**Kick-off: three-axis gantry robot built from covered linear modules**

Small electronics and device assembly plants want a table-top robot for pick and place, dispensing and camera inspection. They run the stations themselves, and their own fitters repair them. A failed motor, switch or lead must therefore be exchangeable with hand tools and no rewiring. We expect to sell 200 a year at a middle price. It must not look or cost like a laboratory instrument.

**Work**
- Payload 5 kg, tool included.
- Travel 400 mm front to back, 330 mm across, 200 mm vertical.
- Rated speeds 500, 230 and 90 mm/s respectively.
- Repeatability 0.2 mm.
- Trays 450 mm wide and 40 mm tall slide in from the front, between the robot's sides and under everything that moves.

**Place**
- The robot bolts to the customer's flat table with M5 screws.
- The guarded cell leaves 860 mm of width, 900 mm of depth and 550 mm of height above the table, at every position of the axes.
- Two people lift it into place: 30 kg at most.
- Dry indoor air with light dust, two shifts a day.

**Cabinet**
- The customer's cabinet is fixed. It has a 48 V, 8 A motor supply, three two-phase step drives of 4 A, a 24 V sensor supply and a stop relay with free contacts.
- Its cables end in four-pole M12 plugs for motors and three-pole M8 plugs for switches.
- After a stop or a power cut, the loaded tool may sink 5 mm at most.
- The cell's guard keeps hands out.

We have machining centres, lathes, sheet metal work, welding and an assembly hall. Our usual suppliers cover castings, profiles, mouldings, grinding, surface treatment and catalogue motion parts.

## Design

**What the cell decides first**

The 450 mm trays set the spacing of the two side modules. Each is 102 mm wide over its caps, so 600 mm between centres leaves 498 mm clear. The vertical module ends 44 mm above the table, which lets the 40 mm trays pass.

Height decides how Z works. If the tool sat on the end of a moving module, the whole 358 mm body and its motor would rise with it. With the tool at 303 mm, the top would stand near 750 mm. I fix the Z body to the cross beam's slide and move only a short carriage up and down it. The motor's top then stays at 497 mm.

**Three drives for four modules**

The front-to-back axis (X) needs a module on each side, because a single one would have to hold a beam reaching 600 mm sideways. Two X motors would need a fourth drive, which the cabinet lacks. One motor therefore turns the left module, and a 16 mm cross shaft with two jaw couplings turns the right one. At peak force, shared evenly, the shaft's twist lets the right belt lag by about 0.15 mm, and the couplings' elastic stars add to that.

The gearbox and motor are 126 mm long together. Outboard of the right module they would make the robot 884 mm wide. I put them at the left rear, pointing inward above the drive block.

**Belts for X, screws for Y and Z**

With a 10 mm lead screw, 500 mm/s would take 3,000 rpm, where a stepper has little torque left. X gets 20 mm wide HTD 5M belts on 20-tooth pulleys, which move 100 mm a turn. Driven directly, the loaded gantry would have about 110 times the rotor's inertia. A 3:1 planetary gearbox and a 24:28 belt stage give 3.5:1 and bring that down to about 9.

All three motors are 57 mm steppers with 2.2 N m of holding torque. I count on 0.92 N m at 1,050 rpm and 0.7 N m near 1,400 rpm.

- **X:** 0.92 N m × 3.5 × 0.85 / 15.9 mm = 170 N. Gantry, payload and turning parts act like about 24 kg, so it accelerates at about 7 m/s².
- **Y, lead 10:** 2π × 0.7 N m × 0.9 / 10 mm = 395 N, for a slide of about 10 kg with its load.
- **Z, lead 4:** 2π × 0.7 N m × 0.9 / 4 mm = 990 N, against 53 N of weight.

Z has far more force than it needs, because its lead is chosen for holding.

**A tool that must not fall**

Carriage and payload weigh about 5.4 kg. On a belt pulley like X's they would pull with 0.84 N m. On a 10 mm lead they would turn the screw back with 0.076 N m, and on 4 mm with 0.030 N m. The motor's detent torque is about 0.07 N m and the drag about 0.025 N m, so 4 mm holds without a brake and with about three times the torque it needs. A 10 mm lead would have only about a quarter to spare. For a slide already moving, the stop relay shorts each Z winding through 4.7 ohm. I estimate that this stops it within 1 mm.

**Guides and thrust**

The X modules brace each other, so each needs only one 15 mm rail with two blocks. Y carries everything in front of it. With the payload's centre 50 mm in front of the tool face, slide and payload put 98 N at about 130 mm, or 13 N m. Two 12 mm rails 58 mm apart take this as about 220 N each. Inside the narrow Z body there is room for one wide 12 mm rail with a long block rated at 57 N m in pitch.

Matched angular-contact pairs fix both screws axially, and the far ends float. Z's pair sits in a block below the coupling. A 3,000 N stall acts 29 mm above the block's sole. Six M4 screws on a 42 mm foot share that moment, with nearly 900 N on each of the end pair.

**The frame between the modules**

A 702 × 120 × 12 mm back plate stands on two feet with four ribs. The Y body lies on its side against the plate, so Z hangs straight off its open face. Pockets 8 mm deep in the plate and feet take out weight that two people would otherwise lift.

**Stopping the gantry**

From 500 mm/s at 7 m/s², X needs 0.5² / (2 × 7) = 17.9 mm to stop. Its buffers stand 18 mm beyond the point where the switches trip. The front buffers push on stops screwed to the body's floor, so the front caps take no blow.

**How the pieces are made**

Bodies and covers are 6063-T6 extrusions. Milling the Y body from solid would turn about 70 % of the bar into chips, and the profile brings its T-slot with it. Rail pads carry 1 mm of stock, and milling it off leaves a shoulder for the rail. End plates, carriages and drive blocks are milled from 6061-T6, since 200 sets a year do not ask for casting tools. The seats of the screws' bearings are bored in the same set-up as the dowel holes, or faces, that locate them. Pulley shafts are turned C45 with ground seats. Brackets, guards and flags are laser-cut sheet.

Rails, ball screws, gearbox, couplings, pulleys, belts, chains and switches are catalogue parts.

**Nine leads, all plugged**

Every motor and switch has a keyed plug. The other end of its lead has a moulded M12 or M8 panel socket, so a fitter replaces the lead whole. The X chain carries two motor leads and four switch leads in a tray on the left. The Y chain lies on the beam. Both bend at 38 mm radius.

**Building and repairing it**

Each X module is completed on the bench, and the cross shaft joins the two. The gantry frame drops onto dowels in the carriages. The Y module, adapter and Z module follow, each on its own dowels, and then the chain links and the leads. The chain tray goes on before the gantry frame.

The reduction belt comes off sideways behind a cover with five screws. The front X guide block is greased through a hole in the cap, the rear one with the cover off. Changing an X belt is the heavy job: its clamps lie under the feet, so the chain bracket's two screws and the feet's eight come out, the gantry is lifted off, and then the cover. The dowels bring it back to its place.

**Check against the memo**

- **Payload 5 kg:** met, with about 700 N at stall against 53 N once the Z drive is turned down as below, and 49 N × 74 mm = 3.6 N m on a Z block rated for 57 N m.
- **Travel 400 × 330 × 200 mm:** met exactly.
- **Speeds 500 / 230 / 90 mm/s:** to be tested, Z at its reduced current; the torque I count on is enough at each speed.
- **Repeatability 0.2 mm:** to be tested; I expect about 0.15 mm.
- **Trays 450 × 40 mm:** met for the first 670 mm from the front, with 498 mm clear between the sides and 44 mm under Z. Behind that the cross shaft and its couplings bar the way.
- **Width 860 mm, height 550 mm:** met, 777 and 497 mm.
- **Depth 900 mm:** met. The robot is 762 mm deep at rest and about 800 mm with X fully forward, where the chain's bend runs ahead of the caps.
- **Mass 30 kg:** specified at 24 kg, though a tally of the sizes comes nearer 27 kg. Both pass, but the specified figure must be corrected; the first one will be weighed.
- **Sink of 5 mm at most:** to be tested; estimate 1 mm.
- **Table:** met, M5 square nuts slide in two slots under each X module.
- **Two shifts a day:** to be tested. The lives of guides, screws, belts and the 6 mm motor leads in the chains must be worked out first.
- **Cabinet and plugs:** met for drives and plugs, with three motors of 4 A and matching sockets. At full torque and speed the motors give about 300 W of the supply's 384 W; their losses are still to be added up. The 4.7 ohm resistors at the stop relay are not part of the robot and must be added in the cabinet. As that is fixed, the buyer has to be asked, and the sink limit stays open until he agrees: drag alone won't stop a falling slide.
- **Exchange with hand tools, no rewiring:** met for motors, switches and leads. For the Z motor the tool comes off first, because the cover over the coupling lifts out past it.
- **Light dust:** to be tested. The gaps beside the covers are open, and only the wipers and bearing seals protect what is inside.
- **Middle price:** not costed; suppliers' prices for 200 a year are needed before release.

Two faults remain open. A Z stall at full holding torque puts 3,000 N × 24 mm = 72 N m on a block rated for 57 N m, and no larger block fits the body. Pressing at the tool face must therefore stay below about 2,300 N. At a tool tip 50 mm in front of it the limit is 57 N m / 74 mm = 770 N, less than the drive's rated 990 N. The Z drive must therefore be set from 4 A down to about 0.9 A, which keeps a stall near 700 N. X's braking distance also has almost no margin before the buffers: at 500 mm/s the spare 0.1 mm passes in 0.2 ms, faster than switch and controller react. Shorter buffers must make room, with their crush worked out anew, and the real deceleration must be measured.

design.py (build123d, millimetres) builds the pieces and their assembly, and ends with product, the parts list, where each made piece names the folder of its shop programs. Its other words: bodies: what moves as one, the first standing still; joins: how the copies of a body hold; joints: a tree, each at 0 in the pose drawn; loops: pins that close a linkage; couples: gears, screws, belts and cables; cables: drawn only; order: each copy with the way it comes from, and how far; show: about six seconds of the product at work; stands: false if it is held, hung or bolted down; mounted: what a wall, door or bench holds; yearly: how many are made in a year; spec: the ratings, loads, sizes and flows of such a product; drives: what moves each axis; tools: tool points with their payload; tolerances: datums, sizes and fits that matter, by piece. Part 1 of 4:

FILE: design.py
"""XYZ gantry robot: two belt modules (X) carry a ball screw beam (Y), which carries an upright ball screw module (Z)."""
import math
from collections import namedtuple

from build123d import *


# A module's pieces are drawn in the module's frame: x across, y along the travel, z up from its mounting face.
PX, NX, PY, NY, PZ, NZ = (1, 0, 0), (-1, 0, 0), (0, 1, 0), (0, -1, 0), (0, 0, 1), (0, 0, -1)
LEFT, RIGHT = 1, -1
HANDS = (LEFT, RIGHT)
STANDING = (Align.CENTER, Align.CENTER, Align.MIN)

# ---------------------------------------------------------------- holes
PITCH = {3: 0.5, 4: 0.7, 5: 0.8, 8: 1}
CLEARANCE = {3: 3.4, 4: 4.5, 5: 5.5}
COUNTERBORE = {3: 6, 4: 7.5, 5: 9.5}
LEAD_IN, DRILL_ANGLE, REAM_STOCK, REAM_RUN = 0.4, 118, 0.1, 1
DOWEL_D, DOWEL_L, DOWEL_DEPTH, DOWEL_SLIP, DOWEL_PRESS = 3, 10, 5.5, 0.03, 0.02
DIAMOND_D, DIAMOND_LAND, DIAMOND_W = 2.99, 0.5, 2.2  # the second pin of each pair is relieved, and takes 0.13 of pitch error

Holes = namedtuple("Holes", "kind d depth way points through sunk seat_d", defaults=(True, 0, 0))


def tapped(m, depth, way, points, through=False):
    return Holes("tap", m, depth, way, points, through)


def cleared(m, depth, way, points, sunk=0, seat_d=None):
    return Holes("drill", CLEARANCE[m], depth, way, points, True, sunk, seat_d or COUNTERBORE[m])


def drilled(d, depth, way, points):
    return Holes("drill", d, depth, way, points)


def countersunk(m, depth, way, points):
    """For ISO 10642 heads."""
    return Holes("sink", CLEARANCE[m], depth, way, points, True, 0, 2.24 * m)


def dowelled(way, points):
    return Holes("ream", DOWEL_D - DOWEL_PRESS, DOWEL_DEPTH, way, points, False)


def slip_dowelled(way, points, depth=DOWEL_DEPTH, through=True):
    """In the piece that is lifted off its dowels."""
    return Holes("ream", DOWEL_D + DOWEL_SLIP, depth, way, points, through)


def jig_dowelled(way, points):
    """In the end of a long profile: reamed to the bottom, so no pilot hole runs on."""
    return Holes("jig ream", DOWEL_D - DOWEL_PRESS, DOWEL_DEPTH, way, points, False)


def bored(d, depth, way, point, through=False):
    return Holes("bore", d, depth, way, [point], through)


def recess(d, depth, way, *points):
    return Holes("seat", d, depth, way, points, False, depth, d)


def pilot(holes):
    """Diameter and depth of the drill that goes ahead of a tap or reamer."""
    if holes.kind == "tap":
        return holes.d - PITCH[holes.d], holes.depth + 3 * PITCH[holes.d]
    return round(holes.d) - REAM_STOCK, holes.depth + (REAM_RUN if holes.kind == "ream" else 0)


def handed(holes, hand):
    return holes._replace(way=(hand * holes.way[0], *holes.way[1:]), points=[(hand * x, y, z) for x, y, z in holes.points])


def pair(half, middle=0):
    return (middle - half, middle + half)


def row(count, pitch, middle=0):
    return tuple(middle + (k - (count - 1) / 2) * pitch for k in range(count))


def grid(xs, ys, zs):
    xs, ys, zs = (v if isinstance(v, tuple) else (v,) for v in (xs, ys, zs))
    return [(x, y, z) for x in xs for y in ys for z in zs]


def at_y(y, points):
    return [(x, y, z) for x, z in points]


def circle_points(d, count, start):
    turns = [math.radians(start + k * 360 / count) for k in range(count)]
    return [(d / 2 * math.cos(a), d / 2 * math.sin(a)) for a in turns]


def symmetric(half):
    return [*half, *[(-x, z) for x, z in reversed(half)]]


# ---------------------------------------------------------------- bought units
# NEMA 23 face: 47.14 hole square, 38.1 pilot, 8 mm shaft with a flat.
MOTOR_W, MOTOR_L, MOTOR_FLANGE, MOTOR_CORNER = 57, 76, 5, 18.5
MOTOR_HOLES, MOTOR_PILOT, MOTOR_SHAFT, MOTOR_SHAFT_L, MOTOR_FLAT = 47.14 / 2, 38.1, 8, 21, 3.5
PLUG_W, PLUG_H, PLUG_Y = 15.8, 7.8, (MOTOR_W / 2 - 6, MOTOR_W / 2 + 7)  # JST VH, 4 poles
MOTOR_LEAD = (0, PLUG_Y[1], 6 - MOTOR_L)
MOTOR_SCREWS = drilled(5.2, MOTOR_FLANGE, PZ, grid(pair(MOTOR_HOLES), pair(MOTOR_HOLES), -MOTOR_FLANGE))

# The X motor's planetary gearbox has NEMA 23 faces. Its output bearings take the reduction belt's 330 N
GEAR_RATIO, GEAR_L, GEAR_CORNER, GEAR_SHAFT, GEAR_SHAFT_L, GEAR_CARRIER, GEAR_HUB = 3, 50, 3, 14, 33, (40, -20, -6), -44
GEAR_HOLES = {"output": tapped(4, 10, NZ, grid(pair(MOTOR_HOLES), pair(MOTOR_HOLES), 0)),
              "motor": tapped(4, 10, PZ, grid(pair(MOTOR_HOLES), pair(MOTOR_HOLES), -GEAR_L))}

# DIN 6885 A keys: their width, which is also their height, their length, and their top from the shaft's axis.
Key = namedtuple("Key", "w length top")
WHEEL_KEY, GEAR_KEY, KEY_ROOM, SET_SCREW_L = Key(4, 14, 7.5), Key(5, 16, 9), 0.3, 6

Guide = namedtuple("Guide", "w h length pitch count screw sunk seat_d block_w block_l height skirt holes_x holes_y block_screw thread")
X_GUIDE = Guide(15, 15, 580, 60, 10, 4, 5.3, 7.5, 34, 61.4, 28, 4.3, 26, 26, 4, 5)  # HGR15 with HGH15CA blocks
Y_GUIDE = Guide(12, 8, 470, 25, 19, 3, 4.5, 6, 27, 34.7, 13, 3, 20, 15, 3, 3.5)  # MGN12 with MGN12C blocks
Z_GUIDE = Guide(24, 8.5, 280, 40, 7, 4, 4.5, 8, 40, 60.4, 14, 3.4, 28, 28, 3, 3.6)  # MGW12 with a long MGW12H block, 57 N m in pitch

Bearing = namedtuple("Bearing", "bore outside width split")
B6000, B6001, B698 = Bearing(10, 26, 8, 15.1), Bearing(12, 28, 8, 17.1), Bearing(8, 19, 6, 11.5)
B7001, B7900 = Bearing(12, 28, 8, 17.1), Bearing(10, 22, 6, 13.8)

CLAMP_GAP = 0.4  # a thrust pair's cap bears on the outer rings and stands this far off its housing

Nut = namedtuple("Nut", "screw lead body length flange flats flange_t circle bolt")
Y_NUT = Nut(16, 10, 28, 57, 48, 40, 10, 38, 5)  # SFU1610, DIN 69051 flange
Z_NUT = Nut(12, 4, 22, 35, 42, 30, 8, 32, 4)  # SFU1204
NUT_FLOAT = 0.5  # a ball nut floats in its bore and finds the screw's axis before its flange is tightened

# HTD 5M belts and pulleys.
BELT_PITCH, BELT_CORD, BELT_BACK, TOOTH_R, TOOTH_DROP = 5, 0.57, 1.7, 1.5, 0.56
PULLEY_TEETH, PULLEY_W, PULLEY_FLANGE, BELT_W = 20, 23, 35, 20
WHEEL_TEETH, WHEEL_W, PINION_TEETH, PINION_W, PINION_FLANGE = 28, 17, 24, 19, 42
SHORT_BELT_TEETH, SHORT_BELT_W = 60, 15


def pitch_radius(teeth):
    return teeth * BELT_PITCH / (2 * math.pi)


def belt_centres(belt_teeth, large, small):
    free = (belt_teeth - (large + small) / 2) * BELT_PITCH
    return (free + math.sqrt(free ** 2 - 8 * (pitch_radius(large) - pitch_radius(small)) ** 2)) / 4


COUPLING_D, COUPLING_L, HUB_L, HUB_SCREW = 25, 30, 10, (8.2, 3, 5)
BUFFER, X_BUFFER, STUD_L = (10, 8), (12, 16), 6  # diameter and length
PROBE_W, PROBE_L, PROBE_H, PROBE_NOSE = 12, 32, 7, 6  # flat inductive sensor
SWITCH_PLUG = (8, 4, 8)  # keyed, 3 poles; half of it is in the switch
PROBE_SOCKET = Plane((0, PROBE_L - PROBE_NOSE, PROBE_H / 2), PX, PY).location
PROBE_SCREWS = cleared(3, PROBE_H, NZ, grid(0, (9, 17), PROBE_H), 3)
OVERRUN = 1  # how far past the range a flag's edge reaches the middle of its inductive sensor
FORK_BASE, FORK_SLOT, FORK_BACK = 2.5, (4, 9), -7
FORK_SOCKET = Plane((FORK_BACK, 0, 9), PZ, NX).location
FORK_SCREWS = cleared(3, FORK_BASE, NZ, grid(0, pair(9.5), FORK_BASE))
SLOT_MOUTH, SLOT_LIP, SLOT_W, SLOT_DEPTH, SLOT_NUT_T = 3.4, 1.5, 5.9, 4.5, 2.4  # T-slot for M3 square nuts, 5.5 x 2.4
CLIP_W, CLIP_T, CLIP_BORE, CLIP_EYE = 8, 2, 3.2, (9.5, 0, 2.7)  # P-clip for a switch's lead
CLIP_SCREW = cleared(3, CLIP_T, NZ, [(0, 0, CLIP_T)])

# Panel sockets that go in from behind, each moulded onto its own lead, so that no terminal is bare.
Socket = namedtuple("Socket", "d pitch flats pins lead")
MOTOR_SOCKET, SWITCH_SOCKET = Socket(16, 1.5, 19, 4, 6), Socket(8, 1, 11, 3, 3)  # IEC 61076 M12 and M8
SOCKET_NOSE, SOCKET_BACK, SOCKET_NUT_T, SOCKET_PLAY = 12, 22, 3, 0.3


def t_slot(mouth=SLOT_MOUTH, lip=SLOT_LIP, width=SLOT_W, depth=SLOT_DEPTH):
    """A T-slot's outline as (along the face, into the metal)."""
    return symmetric([(-mouth / 2, 0), (-mouth / 2, lip), (-width / 2, lip), (-width / 2, depth)])


def beyond(ends, flag_length):
    """Where the sensors lie that a flag trips just outside a range."""
    return [end + side for end, side in zip(ends, pair(flag_length / 2 + OVERRUN))]


# A cover has play between its end plates, and 3 of room above it: lifted by its thickness, it slides out from under what the carriage bears.
COVER_T, COVER_LINE, COVER_PLAY = 1.5, 0.3, 0.5


def cover_section(half, flat, top, drop):
    """A flat crown with a fine line along each side, and sloping edges."""
    line = flat - 2.5
    return symmetric([(flat, top - COVER_T), (half, top - drop - COVER_T), (half, top - drop), (flat, top),
                      (line + 0.5, top), (line, top - COVER_LINE), (line - 0.5, top)])


def cap_outline(wide, wall, half, flat, top, drop):
    return symmetric([(wide, 0), (wide, wall), (half, wall), (half, top - drop), (flat, top)])


CAP_NECK_R = 5.5

# ---------------------------------------------------------------- X modules (the left one; +x is its inner side)
X_SPAN, X_HALF, X_CAP_HALF, X_WALL, X_TOP = 600, 50, 51, 42, 62
X_CAP_T, X_BODY_L, X_BLOCK_L = 8, 642, 80
X_MIDDLE, X_REAR = X_CAP_T + X_BODY_L / 2, X_CAP_T + X_BODY_L
X_END = X_REAR + X_BLOCK_L
X_CROWN, X_SOLE, X_BEVEL = (41, 18, X_TOP, 7.5), 48, 13
X_RAIL_X, X_SEAT, SEAT_STOCK = -14, 14, 1
X_RAIL_Y = X_MIDDLE + X_GUIDE.pitch / 2  # the body has one hole more than the rail, so it serves both sides
X_PAD, X_LEDGE, X_FLOOR = (-27, 1), 10.5, 5
X_SLOT_Z, TABLE_SLOT_X = 28, 42.5
TABLE_SLOT, NUT_WAY, NUT_WAYS = (5.5, 2, 8.6, 6.5), (8.6, 16, 3.5), pair(120)  # underneath, for DIN 557 M5 square nuts
BELT_X, SHAFT_Z, IDLER_Y, SHAFT_Y = 20, 26, 45, X_REAR + X_BLOCK_L / 2
BELT_LAND = SHAFT_Z + pitch_radius(PULLEY_TEETH) - BELT_CORD
LONG_BELT_TEETH = PULLEY_TEETH + round(2 * (SHAFT_Y - IDLER_Y) / BELT_PITCH)
X_AT, X_RANGE = 387.5, (-235, 165)

X_SECTION = [
    (-X_HALF, X_BEVEL), (-X_SOLE, 0), *[(a - TABLE_SLOT_X, b) for a, b in t_slot(*TABLE_SLOT)],
    (X_PAD[0] + 2, 0), (X_PAD[0] + 5, X_FLOOR), (X_PAD[1] - 6, X_FLOOR), (X_PAD[1] - 3, 0),
    *[(a + TABLE_SLOT_X, b) for a, b in t_slot(*TABLE_SLOT)],
    (X_SOLE, 0), (X_HALF, X_BEVEL), (X_HALF, X_WALL - 1), (X_HALF - 1, X_WALL), (46.5, X_WALL), (46.5, X_LEDGE), (34.5, X_LEDGE), (31, X_FLOOR),
    (X_PAD[1] + 3, X_FLOOR), (X_PAD[1], X_LEDGE), (X_PAD[1], X_SEAT + SEAT_STOCK), (X_PAD[0], X_SEAT + SEAT_STOCK), (X_PAD[0], X_LEDGE),
    (-46.5, X_LEDGE), (-46.5, 20.5), (-43.5, 23), (-43.5, 39.5), (-46.5, X_WALL), (1 - X_HALF, X_WALL), (-X_HALF, X_WALL - 1),
    *[(b - X_HALF, X_SLOT_Z - a) for a, b in t_slot()]]
X_COVER_SECTION = cover_section(*X_CROWN)
X_CAP_OUTLINE = [(X_SOLE, 0), (X_CAP_HALF, X_BEVEL), *cap_outline(X_CAP_HALF, X_WALL, *X_CROWN)[1:-1], (-X_CAP_HALF, X_BEVEL), (-X_SOLE, 0)]

X_CARRIAGE_L, X_DECK, X_WING_IN, X_WING_TOP, X_WING_HOLES = 125, 52, 42, 65, 46
X_BLOCK_TOP, X_BLOCKS, X_KEEL, X_BRIDGE = X_SEAT + X_GUIDE.height, pair(31.5), 39, X_WALL + 1
# A toothed clamp plate is screwed under the carriage. Each end of the belt is laid onto it through a window, and a pad squeezes it there
CLAMP_L, CLAMP_W, CLAMP_T, CLAMP_SCREWS, CLAMP_MOUNTS = 122, 32, 6, 13, pair(15)
PAD_L, PAD_H, PAD_AT, BELT_NIP = 32, 10, pair(45), 0.15
CLAMP_GROOVES, GROOVE_W, GROOVE_DEPTH, GROOVE_R = [y for at in PAD_AT for y in row(6, BELT_PITCH, at)], 2 * TOOTH_R, 2.3, 1
CLAMP_CREST, PAD_CHANNEL, CHANNEL_W = BELT_LAND + BELT_NIP - X_KEEL, BELT_LAND + BELT_BACK - X_KEEL, BELT_W + 0.6
X_KEEL_X, X_KEEL_L = (X_RAIL_X + X_GUIDE.block_w / 2, 38), 46
PAD_WINDOW = (CLAMP_W + 0.6, 76)
X_CARRIAGE_SECTION = [
    (-X_CAP_HALF, X_BRIDGE), (-X_WING_IN, X_BRIDGE), (-X_WING_IN, X_BLOCK_TOP), (X_KEEL_X[0], X_BLOCK_TOP), (X_KEEL_X[0], X_KEEL),
    *[(BELT_X + a, z) for a, z in symmetric([(-CHANNEL_W / 2, X_KEEL), (-CHANNEL_W / 2, BELT_LAND + BELT_BACK)])],
    (X_KEEL_X[1], X_KEEL), (X_KEEL_X[1], X_BRIDGE), (X_CAP_HALF, X_BRIDGE), *symmetric([(X_CAP_HALF, X_WING_TOP), (X_WING_IN, X_WING_TOP), (X_WING_IN, X_DECK)])]

X_PORTS, X_COVER_SCREWS, X_COVER_END = [(x, 6.5) for x in pair(35)], pair(12.5), 5
X_WALL_PORT, X_DOWELS = (-46.5, 36.5), [(-1.5, 7), (-27, 5.5)]  # for the drive block; the screw in the wall takes the rear buffer's push
X_BAR_SCREWS, TENSION_SCREWS = [(x, 51.5) for x in pair(16)], [(x, SHAFT_Z) for x in pair(16, BELT_X)]
GREASE_Z = 38
# From 500 mm/s the loaded gantry (2.9 J) brakes in 17; the buffers stand 18 past the switches. Unbraked, it crushes both by 5.5 with 620 N each.
X_BRAKING, X_BUFFER_AT = 18, (-34.5, 47)
STOP_T, STOP_L, STOP_H, STOP_FOOT, STOP_POST = 12, 44, 41.5, 12, 10  # the front buffer's stop stands on the body's floor
STOP_Y = X_AT + X_RANGE[0] - X_CARRIAGE_L / 2 - OVERRUN - X_BRAKING - X_BUFFER[1]
STOP_OUTLINE = [(-STOP_L, 0), (0, 0), (0, STOP_H), (-STOP_POST, STOP_H), (-STOP_POST, STOP_FOOT), (-STOP_L, STOP_FOOT)]
STOP_HOLES = {"body": cleared(4, STOP_FOOT, NZ, grid(0, (-30, -19.5), STOP_FOOT)),
              "buffer": tapped(4, STOP_POST, NY, [(0, 0, X_BUFFER_AT[1] - X_LEDGE)], True)}
X_FLAG_Y, X_FLAG_L, FLAG_Z, FLAG_TOP, FLAG_SCREWS = -10, 26, 47.5, 52, 3.25  # the X switches slide in the right module's outer T-slot
X_PROBES, X_CLIPS = [X_AT + X_FLAG_Y + y for y in beyond(X_RANGE, X_FLAG_L)], row(3, 160, 370)
X_BODY_HOLES = {
    "rail": tapped(4, X_SEAT - X_FLOOR, NZ, grid(X_RAIL_X, row(X_GUIDE.count + 1, X_GUIDE.pitch), X_SEAT), True),
    "stop": tapped(4, X_LEDGE, PZ, [(X_BUFFER_AT[0], hand * (STOP_Y + y - X_MIDDLE), 0) for hand in HANDS for _, y, _ in STOP_HOLES["body"].points], True),
    "front end": tapped(3, 10, PY, at_y(-X_BODY_L / 2, [*X_PORTS, X_WALL_PORT])),
    "front dowels": jig_dowelled(PY, at_y(-X_BODY_L / 2, X_DOWELS)),
    "rear end": tapped(3, 10, NY, at_y(X_BODY_L / 2, [*X_PORTS, X_WALL_PORT])),
    "rear dowels": jig_dowelled(NY, at_y(X_BODY_L / 2, X_DOWELS))}
X_COVER_HOLES = {"screws": cleared(3, COVER_T, NZ, grid(X_COVER_SCREWS, pair(X_BODY_L / 2 - X_COVER_END), X_TOP))}
X_CAP_HOLES = {
    "body": cleared(3, X_CAP_T, PY, at_y(0, X_PORTS), 3.2),
    "cover bar": cleared(3, X_CAP_T, PY, at_y(0, X_BAR_SCREWS), 3.2),
    "tension": cleared(5, X_CAP_T, PY, at_y(0, TENSION_SCREWS), 5),
    "grease gun": drilled(10, X_CAP_T, PY, [(X_RAIL_X, 0, GREASE_Z)])}
BAR_T = 2 * X_COVER_END
BAR_OUTLINE = symmetric([(20, 43.5), (20, 58), (17, X_TOP - COVER_T)])
BAR_HOLES = {
    "cap": tapped(3, BAR_T, NY, at_y(BAR_T, X_BAR_SCREWS), True),
    "cover": tapped(3, 5.5, NZ, grid(X_COVER_SCREWS, X_COVER_END, X_TOP - COVER_T))}

# The idler's yoke slides on the body's ledge. The two screws in the front cap draw it forward, until the belt has 200 N.
TAKE_UP = 5  # it can go this far each way, which is two teeth of belt
IDLER_SPACER, IDLER_BEARINGS, IDLER_SEAT = (8.1, 11, 2.4), 3.5, B698.outside - 0.01
YOKE_W, YOKE_GAP, YOKE_WEB, YOKE_NOSE, YOKE_R, YOKE_PLAY = 42, 24, 9, 9, 4.5, 0.2
YOKE_BACK, YOKE_Z = X_CAP_T + TAKE_UP - IDLER_Y, (X_LEDGE + YOKE_PLAY - SHAFT_Z, 8)
YOKE_SOLE, YOKE_STEP = BELT_X - X_PAD[1] - YOKE_PLAY, X_SEAT + YOKE_PLAY - SHAFT_Z
YOKE_HOLES = {
    "tension": tapped(5, 18.5, PY, [(x - BELT_X, YOKE_BACK, 0) for x, _ in TENSION_SCREWS]),
    "axle": Holes("ream", B698.bore, YOKE_W, NX, [(YOKE_W / 2, 0, 0)])}
AXLE_D, AXLE_HEAD, AXLE_L, CLIP_GROOVE = 7.98, (11, 2), 45, (6, YOKE_W + 0.2, 0.8)  # groove for DIN 6799 6
AXLE_PROFILE = [(AXLE_HEAD[0] / 2, -AXLE_HEAD[1]), (AXLE_HEAD[0] / 2, 0), (AXLE_D / 2, 0), (AXLE_D / 2, AXLE_L - 0.5), (AXLE_D / 2 - 0.5, AXLE_L)]

POCKET_X, POCKET_L, POCKET_H, POCKET_R, BLOCK_CORNER = (1, 39), 52, 52, 8.5, 8
BLOCK_OUTLINE = symmetric([(X_CAP_HALF, 0), (X_CAP_HALF, X_TOP - BLOCK_CORNER), (X_CAP_HALF - BLOCK_CORNER, X_TOP)])
TONGUE_HALF, TONGUE_Z = 17, (54, X_TOP - COVER_T)
BELT_WINDOW, WINDOW_R = (24, 39), 4.5
X_BEARINGS = (POCKET_X[0] - B6001.width, POCKET_X[1])
BLOCK_SIDE, BLOCK_FLANGE, BLOCK_WALL = X_BEARINGS[0] - 2, 9, (X_BLOCK_L - POCKET_L) / 2
WHEEL_X = -19.5  # outboard of both bearings, so that its belt comes off sideways behind the belt cover
CASE_X, CASE_TOP, CASE_ROOF, BELT_COVER_T = (-30.5, -4), 162, 9, 1.5
CASE_SCREWS = (-11.5, pair(33, SHAFT_Y))
BELT_COVER_SCREWS = {"case": grid(CASE_X[0], CASE_SCREWS[1], (75, 150)), "block": [(CASE_X[0], CASE_SCREWS[1][1], 10)]}
X_CAP_D, X_CAP_FLANGE, X_CAP_SPIGOT, X_CAP_BORE, X_CAP_CIRCLE = 44, 3, 3.8, 23, 36
X_CAP_BOLTS = circle_points(X_CAP_CIRCLE, 3, 90)
GUARD_T, GUARD_GAP, GUARD_SCREWS = 2, 0.3, ((-4, 45), pair(20))
BLOCK_HOLES = {
    "flange": cleared(3, BLOCK_FLANGE, NY, at_y(X_REAR + BLOCK_FLANGE, [X_PORTS[0], X_WALL_PORT])),
    "body": cleared(3, X_BLOCK_L, NY, at_y(X_END, X_PORTS[1:]), X_BLOCK_L - BLOCK_WALL, 8),  # its head sits on the pulley room's front wall
    "dowels": slip_dowelled(PY, at_y(X_REAR, X_DOWELS), through=False),
    "buffer": tapped(4, BLOCK_FLANGE, PY, at_y(X_REAR, [X_BUFFER_AT]), True),
    "cover": tapped(3, TONGUE_Z[1] - TONGUE_Z[0], NZ, grid(X_COVER_SCREWS, X_REAR - X_COVER_END, TONGUE_Z[1]), True),
    "shaft": drilled(X_CAP_BORE, X_CAP_HALF - BLOCK_SIDE, NX, [(X_CAP_HALF, SHAFT_Y, SHAFT_Z)]),
    "bearings": bored(B6001.outside, X_CAP_HALF - X_BEARINGS[0], NX, (X_CAP_HALF, SHAFT_Y, SHAFT_Z)),
    "guard": tapped(3, 5.5, PZ, [(x, SHAFT_Y + y, z) for x, y, z in grid(*GUARD_SCREWS, GUARD_T)]),
    "cap": tapped(3, 7, NX, [(X_CAP_HALF, SHAFT_Y + a, SHAFT_Z + b) for a, b in X_CAP_BOLTS])}
LEFT_BLOCK_HOLES = {
    "case": cleared(5, X_TOP, PZ, grid(*CASE_SCREWS, 0), X_TOP - 11),
    "belt cover": tapped(3, 6, PX, BELT_COVER_SCREWS["block"]),
    "socket plate": tapped(3, 5.5, NX, grid(X_CAP_HALF, X_END - 8, pair(10, SHAFT_Z)))}
RIGHT_BLOCK_HOLES = {"socket plate": tapped(3, BLOCK_FLANGE, PY, grid((-40, -30), X_REAR, 21), True)}
X_BEARING_CAP_HOLES = {"screws": cleared(3, X_CAP_FLANGE, NZ, [(a, b, X_CAP_FLANGE) for a, b in X_CAP_BOLTS])}

SHAFT_D, JOURNAL_D, WHEEL_SEAT_D, STUB_D, SHAFT_FLAT, SHAFT_FLAT_X = 14, 12.01, 11.98, 9.98, 6, pair(7, BELT_X)
JOURNAL_ENDS, WHEEL_END, STUB_END, X_COUPLING = (X_BEARINGS[0] - 1, X_BEARINGS[1] + B6001.width + 1), WHEEL_X - 9.5, 70, 75
SHAFT_MIDDLE = [(JOURNAL_D / 2, POCKET_X[0]), (SHAFT_D / 2 - 0.2, POCKET_X[0]), (SHAFT_D / 2 - 0.01, POCKET_X[0] + 0.5),
                (SHAFT_D / 2 - 0.01, POCKET_X[1] - 0.5), (SHAFT_D / 2 - 0.2, POCKET_X[1]), (JOURNAL_D / 2, POCKET_X[1]),
                (JOURNAL_D / 2, JOURNAL_ENDS[1]), (STUB_D / 2, JOURNAL_ENDS[1] + 2), (STUB_D / 2, STUB_END - 0.5), (STUB_D / 2 - 0.5, STUB_END)]
DRIVE_SHAFT_PROFILE = [(WHEEL_SEAT_D / 2 - 0.5, WHEEL_END), (WHEEL_SEAT_D / 2, WHEEL_END + 0.5), (WHEEL_SEAT_D / 2, JOURNAL_ENDS[0] - 1),
                       (JOURNAL_D / 2, JOURNAL_ENDS[0]), *SHAFT_MIDDLE]
DRIVEN_SHAFT_PROFILE = [(JOURNAL_D / 2 - 0.5, JOURNAL_ENDS[0]), (JOURNAL_D / 2, JOURNAL_ENDS[0] + 0.5), *SHAFT_MIDDLE]
CROSS_D, CROSS_STUB, CROSS_HALF = 16, 14, X_SPAN / 2 - X_COUPLING - COUPLING_L / 2 + HUB_L
CROSS_END = [(CROSS_D / 2, CROSS_HALF - CROSS_STUB - 0.5), (CROSS_D / 2 - 0.5, CROSS_HALF - CROSS_STUB), (STUB_D / 2, CROSS_HALF - CROSS_STUB),
             (STUB_D / 2, CROSS_HALF - 0.5), (STUB_D / 2 - 0.5, CROSS_HALF)]

X_MOTOR_Z = SHAFT_Z + belt_centres(SHORT_BELT_TEETH, WHEEL_TEETH, PINION_TEETH)
SLIDE_T, SLIDE_Z, SLIDE_PLAY, SLIDE_LOCKS = 8, (X_TOP + 14, CASE_TOP - 3), 3, (pair(34.5, SHAFT_Y), (86, 150))
X_MOTOR_FACE, PINION_WINDOW = CASE_X[1] + SLIDE_T, PINION_FLANGE + 2
# A jack screw, sunk in a lug of the case's roof, draws the motor plate up to tension the reduction belt.
JACK_X, LUG_W, LUG_H, NOTCH_W = -0.5, 18, 11, 30
NOTCH_Z = CASE_TOP - LUG_H - SLIDE_PLAY - 1
CASE_HOLES = {
    "block": tapped(5, 10.5, PZ, grid(*CASE_SCREWS, X_TOP)),
    "motor plate": tapped(5, 10.5, NX, grid(CASE_X[1], *SLIDE_LOCKS)),
    "belt cover": tapped(3, 6, PX, BELT_COVER_SCREWS["case"]),
    "jack": cleared(3, LUG_H, NZ, [(JACK_X, SHAFT_Y, CASE_TOP)], 3.2)}
SLIDE_HOLES = {
    "pilot": bored(MOTOR_PILOT, SLIDE_T, NX, (X_MOTOR_FACE, SHAFT_Y, X_MOTOR_Z), True),
    "gearbox": cleared(4, SLIDE_T, PX, grid(CASE_X[1], pair(MOTOR_HOLES, SHAFT_Y), pair(MOTOR_HOLES, X_MOTOR_Z)), 4.4),
    "jack": tapped(3, 12, NZ, [(JACK_X, SHAFT_Y, NOTCH_Z)])}

FOOT_SCREWS, FOOT_DOWELS = (pair(X_WING_HOLES), pair(48.5)), (pair(X_WING_HOLES), -20)
X_CARRIAGE_HOLES = {
    "blocks": cleared(4, X_DECK - X_BLOCK_TOP, NZ, [p for y in X_BLOCKS for p in grid(pair(X_GUIDE.holes_x / 2, X_RAIL_X), pair(X_GUIDE.holes_y / 2, y), X_DECK)], 4.2),
    "clamp": cleared(3, X_DECK - X_KEEL, NZ, grid(pair(CLAMP_SCREWS, BELT_X), CLAMP_MOUNTS, X_DECK), 3),
    "foot": tapped(4, 9.5, NZ, grid(*FOOT_SCREWS, X_WING_TOP)),
    "dowels": dowelled(NZ, grid(*FOOT_DOWELS, X_WING_TOP))}
RIGHT_CARRIAGE_HOLES = {**X_CARRIAGE_HOLES, "flag": tapped(3, 6.5, PX, grid(-X_CAP_HALF, pair(FLAG_SCREWS, X_FLAG_Y), FLAG_Z))}
CLAMP_HOLES = {"screws": tapped(3, CLAMP_T, NZ, grid(pair(CLAMP_SCREWS), CLAMP_MOUNTS + PAD_AT, 0), True)}
PAD_HOLES = {"screws": cleared(3, PAD_H, NZ, grid(pair(CLAMP_SCREWS), 0, PAD_H))}

# ---------------------------------------------------------------- gantry plates
PLATE_T, PLATE_H, PLATE_CORNER, PLATE_Y = 12, 120, 12, 375
FOOT_TOP, PLATE_HALF = X_WING_TOP + PLATE_T, X_SPAN / 2 + X_CAP_HALF
PLATE_OUTLINE = symmetric([(PLATE_HALF, 0), (PLATE_HALF, PLATE_H - PLATE_CORNER), (PLATE_HALF - PLATE_CORNER, PLATE_H)])
PLATE_POCKETS, PLATE_POCKET_H, PLATE_POCKET_DEPTH = [(-X_SPAN / 2, 50), (-160, 54), (0, 214), (160, 54), (X_SPAN / 2, 50)], 96, 8  # (middle, width), in its back
RIB_X, RIB_SCREWS, RIB_Y = pair(35.5), row(3, 44, 62), PLATE_Y + PLATE_T
RIB_L, RIB_FOOT_SCREWS = X_AT + X_CARRIAGE_L / 2 - RIB_Y, (22, 54)
RIB_OUTLINE = [(0, 0), (RIB_L, 0), (RIB_L, 20), (16, PLATE_H), (0, PLATE_H)]
FOOT_BRACKET_SCREWS = [(-36, -42), (-21, -53)]
FOOT_POCKETS, FOOT_POCKET_W = [(-29, 30), (29, 54)], 52  # (middle, length), in its underside
FOOT_HOLES = {
    "carriage": cleared(4, PLATE_T, NZ, grid(*FOOT_SCREWS, PLATE_T), 4.2),
    "dowels": slip_dowelled(NZ, grid(*FOOT_DOWELS, PLATE_T), PLATE_T),
    "back plate": dowelled(NZ, [(0, PLATE_Y + PLATE_T / 2 - X_AT, PLATE_T)]),
    "chain bracket": tapped(4, PLATE_T, NZ, [(x, y, PLATE_T) for x, y in FOOT_BRACKET_SCREWS], True),
    "ribs": cleared(5, PLATE_T, PZ, grid(RIB_X, tuple(RIB_Y - X_AT + y for y in RIB_FOOT_SCREWS), 0), 5.2)}

# ---------------------------------------------------------------- Y module
Y_START, Y_HEIGHT, Y_BODY_L, Y_HALF, Y_WALL, Y_TOP = -249, 147, 486, 50, 42, 67
Y_FRAME = Plane((Y_START, PLATE_Y, Y_HEIGHT), NZ, NY).location
Y_CROWN = (41, 24, Y_TOP, 5)
Y_AT, Y_RANGE = 201, (-118, 212)
Y_AXIS, Y_RAIL_X, Y_SEAT, Y_FLOOR, Y_PAD = 39, 29, 10, 7, (20.5, 37)
Y_SLOT_Z = 15  # the Y switches slide in a T-slot under the beam
Y_WALL_TOP = [(Y_HALF, Y_WALL - 1.5), (Y_HALF - 1.5, Y_WALL), (43.2, Y_WALL), (43.2, 34.5), (45, 32)]
Y_RAIL_PAD = [(Y_PAD[1] + 1, 9), (Y_PAD[1], Y_SEAT + SEAT_STOCK), (Y_PAD[0], Y_SEAT + SEAT_STOCK), (Y_PAD[0], Y_FLOOR)]
Y_SECTION = [(Y_HALF, 0), *[(Y_HALF - b, Y_SLOT_Z + a) for a, b in t_slot()], *Y_WALL_TOP, (45, 22), (43.5, 20), (43.5, 9), *Y_RAIL_PAD,
             *[(-x, z) for x, z in reversed([(Y_HALF, 0), *Y_WALL_TOP, (45, 9), *Y_RAIL_PAD])]]
Y_COVER_SECTION = cover_section(*Y_CROWN)
Y_CAP_OUTLINE = cap_outline(Y_HALF, Y_WALL, *Y_CROWN)
Y_HEAD_T, Y_HEAD_BOSS, Y_TAIL_BOSS, TAIL_T = 12, 13, 16, 6
Y_BOSS_OUTLINE = symmetric([(19, 19), (19, Y_TOP - COVER_T)])
Y_PORTS, Y_DOWELS = symmetric([(43, 4.5), (46, 38)]), [(x, 5) for x in pair(Y_RAIL_X)]
Y_COVER_SCREWS, Y_COVER_ENDS = pair(14.5), (6.5, Y_BODY_L - 8.5)
Y_MOUNTS = (pair(14), tuple(x - Y_START for x in sorted(pair(120) + pair(200))))
Y_MOUNT_DOWELS = Y_MOUNTS[1][::3]
Y_FLAG_L, Y_FLAG_SEAT, Y_FLAG_RECESS = 14, 51, (24, 24, WINDOW_R)  # the flag lies in a recess in the lower wing's side
Y_PROBES, Y_CLIPS = [Y_AT + y for y in beyond(Y_RANGE, Y_FLAG_L)], row(3, 160, 180)
HOUSING_L, HOUSING_FLANGE, HOUSING_WINDOW, LID_T, CORNER_R = 58, 8, (24, 36), 1, 3
HOUSING_NOTCH = 12  # so deep that the cutter's round ends clear of the screw heads
Y_MOTOR_FACE, HOUSING_MIDDLE = -Y_HEAD_T - HOUSING_L, -Y_HEAD_T - HOUSING_L / 2
Y_MOTOR_BOLTS = [(x, z) for x in pair(MOTOR_HOLES) for z in pair(MOTOR_HOLES, Y_AXIS)]
LID_SCREWS = (pair(14.5), pair(25.5))
Y_CAP_D, Y_CAP_FLANGE, Y_CAP_SPIGOT, Y_CAP_BORE, Y_CAP_BOLTS = 44, 4, 2.4, 23, circle_points(36, 4, 45)
Y_SHOULDER, Y_FAR, Y_COUPLING = Y_CAP_SPIGOT - CLAMP_GAP + 2 * B7001.width - Y_HEAD_T, Y_BODY_L - Y_TAIL_BOSS + 1, -44
Y_SPACER, Z_SPACER = (12.1, 16, 7), (10.1, 13.5, 7)  # bore, outside, length
Y_CARRIAGE_L, Y_DECK, Y_WING, Y_WING_TOP, Y_WING_HOLES = 86, 58.5, (42, 55), 70, 48.5
Y_BLOCK_TOP, Y_BLOCKS, Y_KEEL, Y_BUFFER_Z = Y_SEAT + Y_GUIDE.height, pair(25), 18, 57
Y_KEEL_HALF = Y_RAIL_X - Y_GUIDE.block_w / 2 - 0.2
Y_CARRIAGE_SECTION = symmetric([(Y_KEEL_HALF, Y_KEEL), (Y_KEEL_HALF, Y_BLOCK_TOP), (Y_WING[0], Y_BLOCK_TOP), (Y_WING[0], Y_WALL + 1), (Y_WING[1], Y_WALL + 1),
                                (Y_WING[1], Y_WING_TOP), (Y_WING[0], Y_WING_TOP), (Y_WING[0], Y_DECK)])
ADAPTER_T, ADAPTER_SCREWS, ADAPTER_DOWELS = 10, 36, [(-Y_WING_HOLES, -17), (Y_WING_HOLES, 17)]

# ---------------------------------------------------------------- Z module
Z_START, Z_BODY_L, Z_HALF, Z_WALL, Z_TOP = 408, 358, 32, 40, 56
Z_X, Z_BACK = Y_START + Y_AT, PLATE_Y - Y_WING_TOP - ADAPTER_T
Z_FRAME = Plane((Z_X, Z_BACK, Z_START), NX, NY).location
Z_CROWN = (24.5, 14, Z_TOP, 2)
Z_AT, Z_RANGE = 105, (-200, 0)
Z_AXIS, Z_SEAT, Z_SLOT_Z, Z_GROOVE = 36, 7, 22, Z_GUIDE.w + 0.1
Z_FLOOR = Z_SEAT + SEAT_STOCK
Z_SECTION = symmetric([(Z_HALF, 0), *[(Z_HALF - b, Z_SLOT_Z + a) for a, b in t_slot()], (Z_HALF, Z_WALL - 1), (Z_HALF - 1, Z_WALL), (27.5, Z_WALL),
                       (24.5, 36), (24.5, 31), (25.5, 29), (25.5, 17), (28, 15), (28, Z_FLOOR)])
Z_COVER_SECTION = cover_section(*Z_CROWN)
Z_CAP_OUTLINE = cap_outline(Z_HALF, Z_WALL, *Z_CROWN)
Z_HEAD_T, Z_HEAD_H, Z_TAIL_BOSS = 13, 66, 11
Z_PORTS, Z_DOWELS = symmetric([(27.5, 4.5), (28, 33.5)]), [(x, 4) for x in pair(18)]
Z_COVER_SCREWS, Z_COVER_ENDS = pair(8), (48, Z_BODY_L - 4.5)
Z_RAIL_MIDDLE, Z_COUPLING = 207, 14
Z_BLOCK_Y, Z_FOOT_Y, Z_FOOT_TOP, Z_NECK_R = (42, 57), (24, 66), 20, 8.5
Z_FOOT_MIDDLE = sum(Z_FOOT_Y) / 2
Z_THRUST = Z_BLOCK_Y[0] - CLAMP_GAP
Z_SHOULDER, Z_FAR = Z_THRUST + 2 * B7900.width, Z_BODY_L - Z_TAIL_BOSS + 0.5
Z_CORE = 22  # half the width of what passes between the walls
Z_BLOCK_CROWN = [(Z_CORE, 49), (13, Z_TOP - COVER_T)]
Z_BLOCK_OUTLINE = symmetric([(Z_GUIDE.w / 2, Z_SEAT), (Z_GUIDE.w / 2, 12), (Z_CORE, 22), *Z_BLOCK_CROWN])  # its foot sits in the rail's groove
Z_BOSS_OUTLINE = symmetric([(Z_CORE, 22), *Z_BLOCK_CROWN])
Z_BLOCK_SCREWS, Z_BUFFERS = (pair(7), row(3, 15, Z_FOOT_MIDDLE)), [(x, Z_AXIS) for x in pair(16.5)]
Z_PLATE, Z_PLATE_BORE, Z_PLATE_SCREWS = (34, 30, 6), 18, (12, 9)  # its screws, at 0.9 N m, bend it with 235 MPa at most
Z_MOUNT_X, Z_MOUNT_Y, Z_MOUNT_MIDDLE = 18, 35, Z_START - Y_HEIGHT
Z_CARRIAGE_L, Z_DECK, Z_WING, Z_WING_TOP, Z_WING_HOLES = 58, 51, (25.5, 34), 60, 30
Z_BLOCK_TOP = Z_SEAT + Z_GUIDE.height
Z_CARRIAGE_SECTION = symmetric([(Z_CORE, Z_BLOCK_TOP), (Z_CORE, Z_WALL + 1), (Z_WING[1], Z_WALL + 1), (Z_WING[1], Z_WING_TOP), (Z_WING[0], Z_WING_TOP), (Z_WING[0], Z_DECK)])
# The wings' tops are the tool face. It stands 1.6 above the cover's screws, and the flag lies in a notch with its screw heads below the face.
Z_FLAG_L, Z_BLADE_L, Z_FLAG_NOTCH, Z_FLAG_SEAT = 16, 6, 17, Z_WING_TOP - 3
Z_BLADE_AT = (Z_FLAG_L - Z_BLADE_L) / 2  # the flag's blade is narrowed to its lower edge
Z_SENSORS = [Z_AT + Z_BLADE_AT - z for z in reversed(beyond(Z_RANGE, Z_BLADE_L))]

# ---------------------------------------------------------------- drag chains and their sheet metal
LINK, LINK_SIDE, LINK_H, LINK_BEND = 33.3, 5.5, 24, (0, 52)
# The end links are of the pivoting kind, without a back stop, so the X chain's upper run can slope down to its bracket.
CHAIN_R, END_BEND = 38, (-25, LINK_BEND[1])
END_L, END_T, FIXED_HOLES, MOVING_HOLES = 33, 3, (-18, -28), 24
TIE_AT, TIE_W, TIE_T, TIE_TONGUE = 9, 3.6, 1, (-5.5, -3)  # each end link has a tongue that the cables are tied to
SHEET_T, FLAG_T, ANGLE_T = 2, 1, 4
Chain = namedtuple("Chain", "name fixed moving way start headings resting room holes")


def closed(headings, free, rise):
    """The links' headings, with the free one set so that the chain climbs by rise from end to end."""
    rest = rise / LINK - sum(math.sin(math.radians(h)) for k, h in enumerate(headings) if k != free)
    return [180 - math.degrees(math.asin(rest)) if k == free else h for k, h in enumerate(headings)]


def pivots(headings):
    """The pins of a chain as (along, up) from the first."""
    points = [(0, 0)]
    for h in map(math.radians, headings):
        points.append((points[-1][0] + LINK * math.cos(h), points[-1][1] + LINK * math.sin(h)))
    return points


TRAY_TOP, TRAY_Y, TRAY_W, TRAY_X = 16, (125, 625), 57, -X_SPAN / 2 - X_HALF
X_CHAIN_X, X_CHAIN_END, X_CHAIN_RISE, Y_CHAIN_RISE = -379, 314, 64, 80
X_HEADINGS = closed([0] * 8 + [8, 15, 40, 80, 125, 177, 180, 186, 194, 198, 200], 18, X_CHAIN_RISE)
Y_HEADINGS = closed([0] * 10 + [52, 102, 146, 177, 180, 180, 180], 13, Y_CHAIN_RISE)
X_CHAIN = Chain("X chain", "base", "gantry", NY, (X_CHAIN_X, X_CHAIN_END + pivots(X_HEADINGS)[-1][0], TRAY_TOP + LINK_H / 2), X_HEADINGS, 5, 37, 9)
Y_CHAIN = Chain("Y chain", "gantry", "saddle", PX, (-217, 352, Y_HEIGHT + Y_HALF + LINK_H / 2), Y_HEADINGS, 7, 25, 6.5)
CHAINS = (X_CHAIN, Y_CHAIN)
Y_CHAIN_END = Y_CHAIN.start[0] + pivots(Y_HEADINGS)[-1][0]

# A bent sheet: the middle line of its section in (x, z), its thickness (also the inner radius), its extent in y, its holes, and the boxes cut from its edge.
Sheet = namedtuple("Sheet", "line t span holes notches", defaults=((),))
SOCKET_X, PANEL_Y, PANEL_SCREWS = pair(12), TRAY_Y[1] - 5, (-19, pair(15))
TRAY = Sheet([(1 - TRAY_W, 25), (1 - TRAY_W, TRAY_TOP - 1), (-1, TRAY_TOP - 1), (-1, X_SLOT_Z + 6)], SHEET_T, TRAY_Y, {
    "module": cleared(3, SHEET_T, PX, grid(-SHEET_T, row(4, 140, sum(TRAY_Y) / 2), X_SLOT_Z)),
    "chain": cleared(4, SHEET_T, NZ, grid(X_CHAIN_X - TRAY_X, tuple(X_CHAIN.start[1] - y for y in FIXED_HOLES), TRAY_TOP)),
    "sockets": cleared(4, SHEET_T, NZ, [(X_CHAIN_X - TRAY_X + x, PANEL_Y + PANEL_SCREWS[0], TRAY_TOP) for x in PANEL_SCREWS[1]]),
    "spare": cleared(5, SHEET_T, NZ, grid(pair(12, X_CHAIN_X - TRAY_X), TRAY_Y[0] + 18, TRAY_TOP))})
X_BRACKET_H = X_CHAIN.start[2] + X_CHAIN_RISE + LINK_H / 2 - FOOT_TOP
X_BRACKET = Sheet([(-103, X_BRACKET_H + 1), (-50, X_BRACKET_H + 1), (-50, 1), (-12, 1)], SHEET_T, (-X_CARRIAGE_L / 2, 30 - X_CARRIAGE_L / 2), {
    "foot": cleared(4, SHEET_T, NZ, [(x, y, SHEET_T) for x, y in FOOT_BRACKET_SCREWS]),
    "chain": cleared(4, SHEET_T, PZ, [(X_CHAIN_X + X_SPAN / 2 + x, X_CHAIN_END + MOVING_HOLES - X_AT, X_BRACKET_H) for x in pair(X_CHAIN.holes)])})
Y_BRACKET_Z, Y_BRACKET_SCREWS = Y_CHAIN.start[2] + Y_CHAIN_RISE + LINK_H / 2, (19, 37)
Y_BRACKET = Sheet([(2, 45), (2, 2), (Y_CHAIN.start[1] + Y_CHAIN.room / 2 + LINK_SIDE - Z_BACK, 2)], ANGLE_T, (-10, 26), {
    "module": cleared(4, ANGLE_T, NX, grid(ANGLE_T, Z_MOUNT_X, Y_BRACKET_SCREWS)),
    "chain": cleared(4, ANGLE_T, PZ, [(Y_CHAIN.start[1] - Z_BACK + x, Z_X - Y_CHAIN_END + MOVING_HOLES, 0) for x in pair(Y_CHAIN.holes)])})
PANEL = Sheet([(-34, 2), (-2, 2), (-2, 76)], ANGLE_T, pair(24), {
    "tray": cleared(4, ANGLE_T, NZ, grid(*PANEL_SCREWS, ANGLE_T)),
    "motors": drilled(MOTOR_SOCKET.d + SOCKET_PLAY, ANGLE_T, PX, grid(-ANGLE_T, SOCKET_X, 24)),
    "switches": drilled(SWITCH_SOCKET.d + SOCKET_PLAY, ANGLE_T, PX, grid(-ANGLE_T, SOCKET_X, (47, 66)))})
MOTOR_PANEL = Sheet([(x, SHEET_T / 2) for x in (X_END - 14, X_END + 32)], SHEET_T, pair(16, SHAFT_Z), {  # on the left drive block's inner face
    "block": cleared(3, SHEET_T, NZ, [(y, z, SHEET_T) for _, y, z in LEFT_BLOCK_HOLES["socket plate"].points]),
    "motors": drilled(MOTOR_SOCKET.d + SOCKET_PLAY, SHEET_T, NZ, [(X_END + 18, SHAFT_Z, SHEET_T)])})
SWITCH_PANEL = Sheet([(x, SHEET_T / 2) for x in (24, X_CAP_HALF + 19)], SHEET_T, (11, 48), {  # behind the right drive block's flange
    "block": cleared(3, SHEET_T, PZ, [(-x, z, 0) for x, _, z in RIGHT_BLOCK_HOLES["socket plate"].points]),
    "switches": drilled(SWITCH_SOCKET.d + SOCKET_PLAY, SHEET_T, NZ, grid(X_CAP_HALF + 9, (20, 39), SHEET_T))},
    [((24, X_CAP_HALF), (31, 48), (0, SHEET_T))])


def cranked_flag(wall, slot_z, length):
    """From the side of a carriage's wing round to 2.5 over the switches on the body's wall, which lies at x = wall."""
    blade = wall + PROBE_H + 2.5 + FLAG_T / 2
    return Sheet([(FLAG_T / 2, FLAG_TOP), (FLAG_T / 2, FLAG_Z - 6.5), (blade, FLAG_Z - 6.5), (blade, slot_z - PROBE_W / 2)], FLAG_T, pair(length / 2), {
        "screws": cleared(3, FLAG_T, NX, grid(FLAG_T, pair(FLAG_SCREWS), FLAG_Z))})


X_FLAG, Y_FLAG = cranked_flag(X_HALF - X_CAP_HALF, X_SLOT_Z, X_FLAG_L), cranked_flag(Y_HALF - Y_FLAG_SEAT, Y_SLOT_Z, Y_FLAG_L)
Z_BLADE, Z_BLADE_Z = Z_HALF + sum(FORK_SLOT) / 2, (Z_SLOT_Z + 4 - Z_FLAG_SEAT, Z_WALL - Z_FLAG_SEAT)
Z_FLAG = Sheet([(Z_WING[0], 0.5), (Z_BLADE, 0.5), (Z_BLADE, Z_BLADE_Z[0])], FLAG_T, pair(Z_FLAG_L / 2), {
    "screws": cleared(3, FLAG_T, NZ, grid(Z_WING_HOLES, pair(FLAG_SCREWS), FLAG_T))},
    [(pair(FLAG_T, Z_BLADE), (-Z_FLAG_L / 2, Z_BLADE_AT - Z_BLADE_L / 2), Z_BLADE_Z)])
LID = Sheet([(x, LID_T / 2) for x in pair(MOTOR_CORNER)], LID_T, pair(HOUSING_L / 2 - 0.3), {"screws": cleared(3, LID_T, NZ, grid(*LID_SCREWS, LID_T))})
LONG_GUARD, GUARD = (Sheet([(side + GUARD_GAP, GUARD_T / 2), (X_CAP_HALF - GUARD_GAP, GUARD_T / 2)], GUARD_T, pair(POCKET_L / 2 - GUARD_GAP), {
    "screws": countersunk(3, GUARD_T, PZ, grid(*GUARD_SCREWS, 0))}) for side in (CASE_X[0], BLOCK_SIDE))

BELT_COVER = Sheet([(x, BELT_COVER_T / 2) for x in (COVER_PLAY, CASE_TOP)], BELT_COVER_T, (X_REAR, X_END), {
    "screws": cleared(3, BELT_COVER_T, NZ, [(z, y, BELT_COVER_T) for points in BELT_COVER_SCREWS.values() for _, y, z in points])},
    [((0, X_TOP + COVER_PLAY), (X_REAR, X_REAR + BLOCK_WALL - 1.5), (0, BELT_COVER_T))])
Z_BEARING_PLATE = Sheet([(x, Z_PLATE[2] / 2) for x in pair(Z_PLATE[0] / 2)], Z_PLATE[2], pair(Z_PLATE[1] / 2), {
    "screws": cleared(3, Z_PLATE[2], NZ, grid(*map(pair, Z_PLATE_SCREWS), Z_PLATE[2])),
    "spacer": drilled(Z_PLATE_BORE, Z_PLATE[2], NZ, [(0, 0, Z_PLATE[2])])})

# ---------------------------------------------------------------- holes of the gantry and the screw modules
PLATE_HOLES = {
    "ribs": cleared(5, PLATE_T, PY, grid(tuple(m + x for m in pair(X_SPAN / 2) for x in RIB_X), 0, RIB_SCREWS), 5.2),
    "beam": tapped(5, PLATE_T, PY, [(Y_START + y, 0, Y_HEIGHT - FOOT_TOP - x) for x, y, _ in grid(*Y_MOUNTS, 0)], True),
    "beam dowels": dowelled(PY, [(Y_START + y, 0, Y_HEIGHT - FOOT_TOP) for y in Y_MOUNT_DOWELS]),
    "foot dowels": slip_dowelled(PZ, grid(pair(X_SPAN / 2), PLATE_T / 2, 0), through=False)}
Y_BODY_HOLES = {
    "rails": tapped(3, Y_SEAT, NZ, grid(pair(Y_RAIL_X), row(Y_GUIDE.count, Y_GUIDE.pitch, Y_BODY_L / 2), Y_SEAT), True),
    "mounting dowels": slip_dowelled(PZ, grid(0, Y_MOUNT_DOWELS, 0), Y_FLOOR),
    "mounting": cleared(5, Y_FLOOR, NZ, grid(*Y_MOUNTS, Y_FLOOR), 3),
    "chain": tapped(4, 5, PX, grid(-Y_HALF, tuple(Y_CHAIN.start[0] - Y_START + y for y in FIXED_HOLES), PLATE_Y - Y_CHAIN.start[1]), True),
    "head end": tapped(3, 8.5, PY, at_y(0, Y_PORTS)),
    "head dowels": jig_dowelled(PY, at_y(0, Y_DOWELS)),
    "tail end": tapped(3, 8.5, NY, at_y(Y_BODY_L, Y_PORTS)),
    "tail dowels": jig_dowelled(NY, at_y(Y_BODY_L, Y_DOWELS))}
Y_COVER_HOLES = {"screws": cleared(3, COVER_T, NZ, grid(Y_COVER_SCREWS, Y_COVER_ENDS, Y_TOP))}
Y_HEAD_HOLES = {
    "body": cleared(3, Y_HEAD_T, PY, at_y(-Y_HEAD_T, Y_PORTS), 3.2),
    "dowels": slip_dowelled(PY, at_y(-Y_HEAD_T, Y_DOWELS), Y_HEAD_T),
    "screw": drilled(Y_CAP_BORE, Y_HEAD_T + Y_HEAD_BOSS, PY, [(0, -Y_HEAD_T, Y_AXIS)]),
    "bearings": bored(B7001.outside, Y_SHOULDER + Y_HEAD_T, PY, (0, -Y_HEAD_T, Y_AXIS)),
    "cap": tapped(3, 7.5, PY, [(a, -Y_HEAD_T, Y_AXIS + b) for a, b in Y_CAP_BOLTS]),
    "housing": tapped(4, Y_HEAD_T, PY, at_y(-Y_HEAD_T, Y_MOTOR_BOLTS), True),
    "buffer": tapped(4, 7.5, NY, [(0, Y_HEAD_BOSS, Y_BUFFER_Z)]),
    "cover": tapped(3, 5.5, NZ, grid(Y_COVER_SCREWS, Y_COVER_ENDS[0], Y_TOP - COVER_T))}
Y_TAIL_HOLES = {
    "body": cleared(3, TAIL_T, NY, at_y(TAIL_T, Y_PORTS), 3.2),
    "dowels": slip_dowelled(PY, at_y(0, Y_DOWELS), TAIL_T),
    "screw end": recess(22, Y_TAIL_BOSS - 2, PY, (0, -Y_TAIL_BOSS, Y_AXIS)),
    "bearing": bored(B6000.outside, B6000.width + 2, PY, (0, -Y_TAIL_BOSS, Y_AXIS)),
    "buffer": tapped(4, 7.5, PY, [(0, -Y_TAIL_BOSS, Y_BUFFER_Z)]),
    "cover": tapped(3, 5.5, NZ, grid(Y_COVER_SCREWS, Y_COVER_ENDS[1] - Y_BODY_L, Y_TOP - COVER_T))}
Y_BEARING_CAP_HOLES = {"screws": cleared(3, Y_CAP_FLANGE, NZ, [(a, b, Y_CAP_FLANGE) for a, b in Y_CAP_BOLTS])}
HOUSING_HOLES = {
    "pilot": bored(MOTOR_PILOT, HOUSING_L, NY, (0, -Y_HEAD_T, Y_AXIS), True),
    "register": bored(Y_CAP_D, 9, NY, (0, -Y_HEAD_T, Y_AXIS)),
    "head plate": cleared(4, HOUSING_FLANGE, NY, at_y(-Y_HEAD_T, Y_MOTOR_BOLTS)),
    "motor": tapped(5, HOUSING_FLANGE, PY, at_y(Y_MOTOR_FACE, Y_MOTOR_BOLTS), True),  # a 3 mm bit passes their 4.2 core to the screws behind
    "lid": tapped(3, 6, NZ, [(x, HOUSING_MIDDLE + y, z) for x, y, z in grid(*LID_SCREWS, Y_AXIS + MOTOR_W / 2)])}
Y_CARRIAGE_HOLES = {
    "nut": bored(Y_NUT.body + NUT_FLOAT, Y_CARRIAGE_L, PY, (0, -Y_CARRIAGE_L / 2, Y_AXIS), True),
    "nut flange": tapped(5, 11.5, PY, [(a, -Y_CARRIAGE_L / 2, Y_AXIS + b) for a, b in circle_points(Y_NUT.circle, 4, 45)]),
    "blocks": cleared(3, Y_DECK - Y_BLOCK_TOP, NZ, [p for x, y, z in grid(pair(Y_RAIL_X), Y_BLOCKS, Y_DECK)
                                                    for p in grid(pair(Y_GUIDE.holes_x / 2, x), pair(Y_GUIDE.holes_y / 2, y), z)], 3.5),
    "adapter": tapped(5, 12.5, NZ, grid(pair(Y_WING_HOLES), row(3, ADAPTER_SCREWS), Y_WING_TOP)),
    "dowels": dowelled(NZ, [(x, y, Y_WING_TOP) for x, y in ADAPTER_DOWELS]),
    "flag": tapped(3, 6.5, NX, grid(Y_FLAG_SEAT, pair(FLAG_SCREWS), FLAG_Z))}
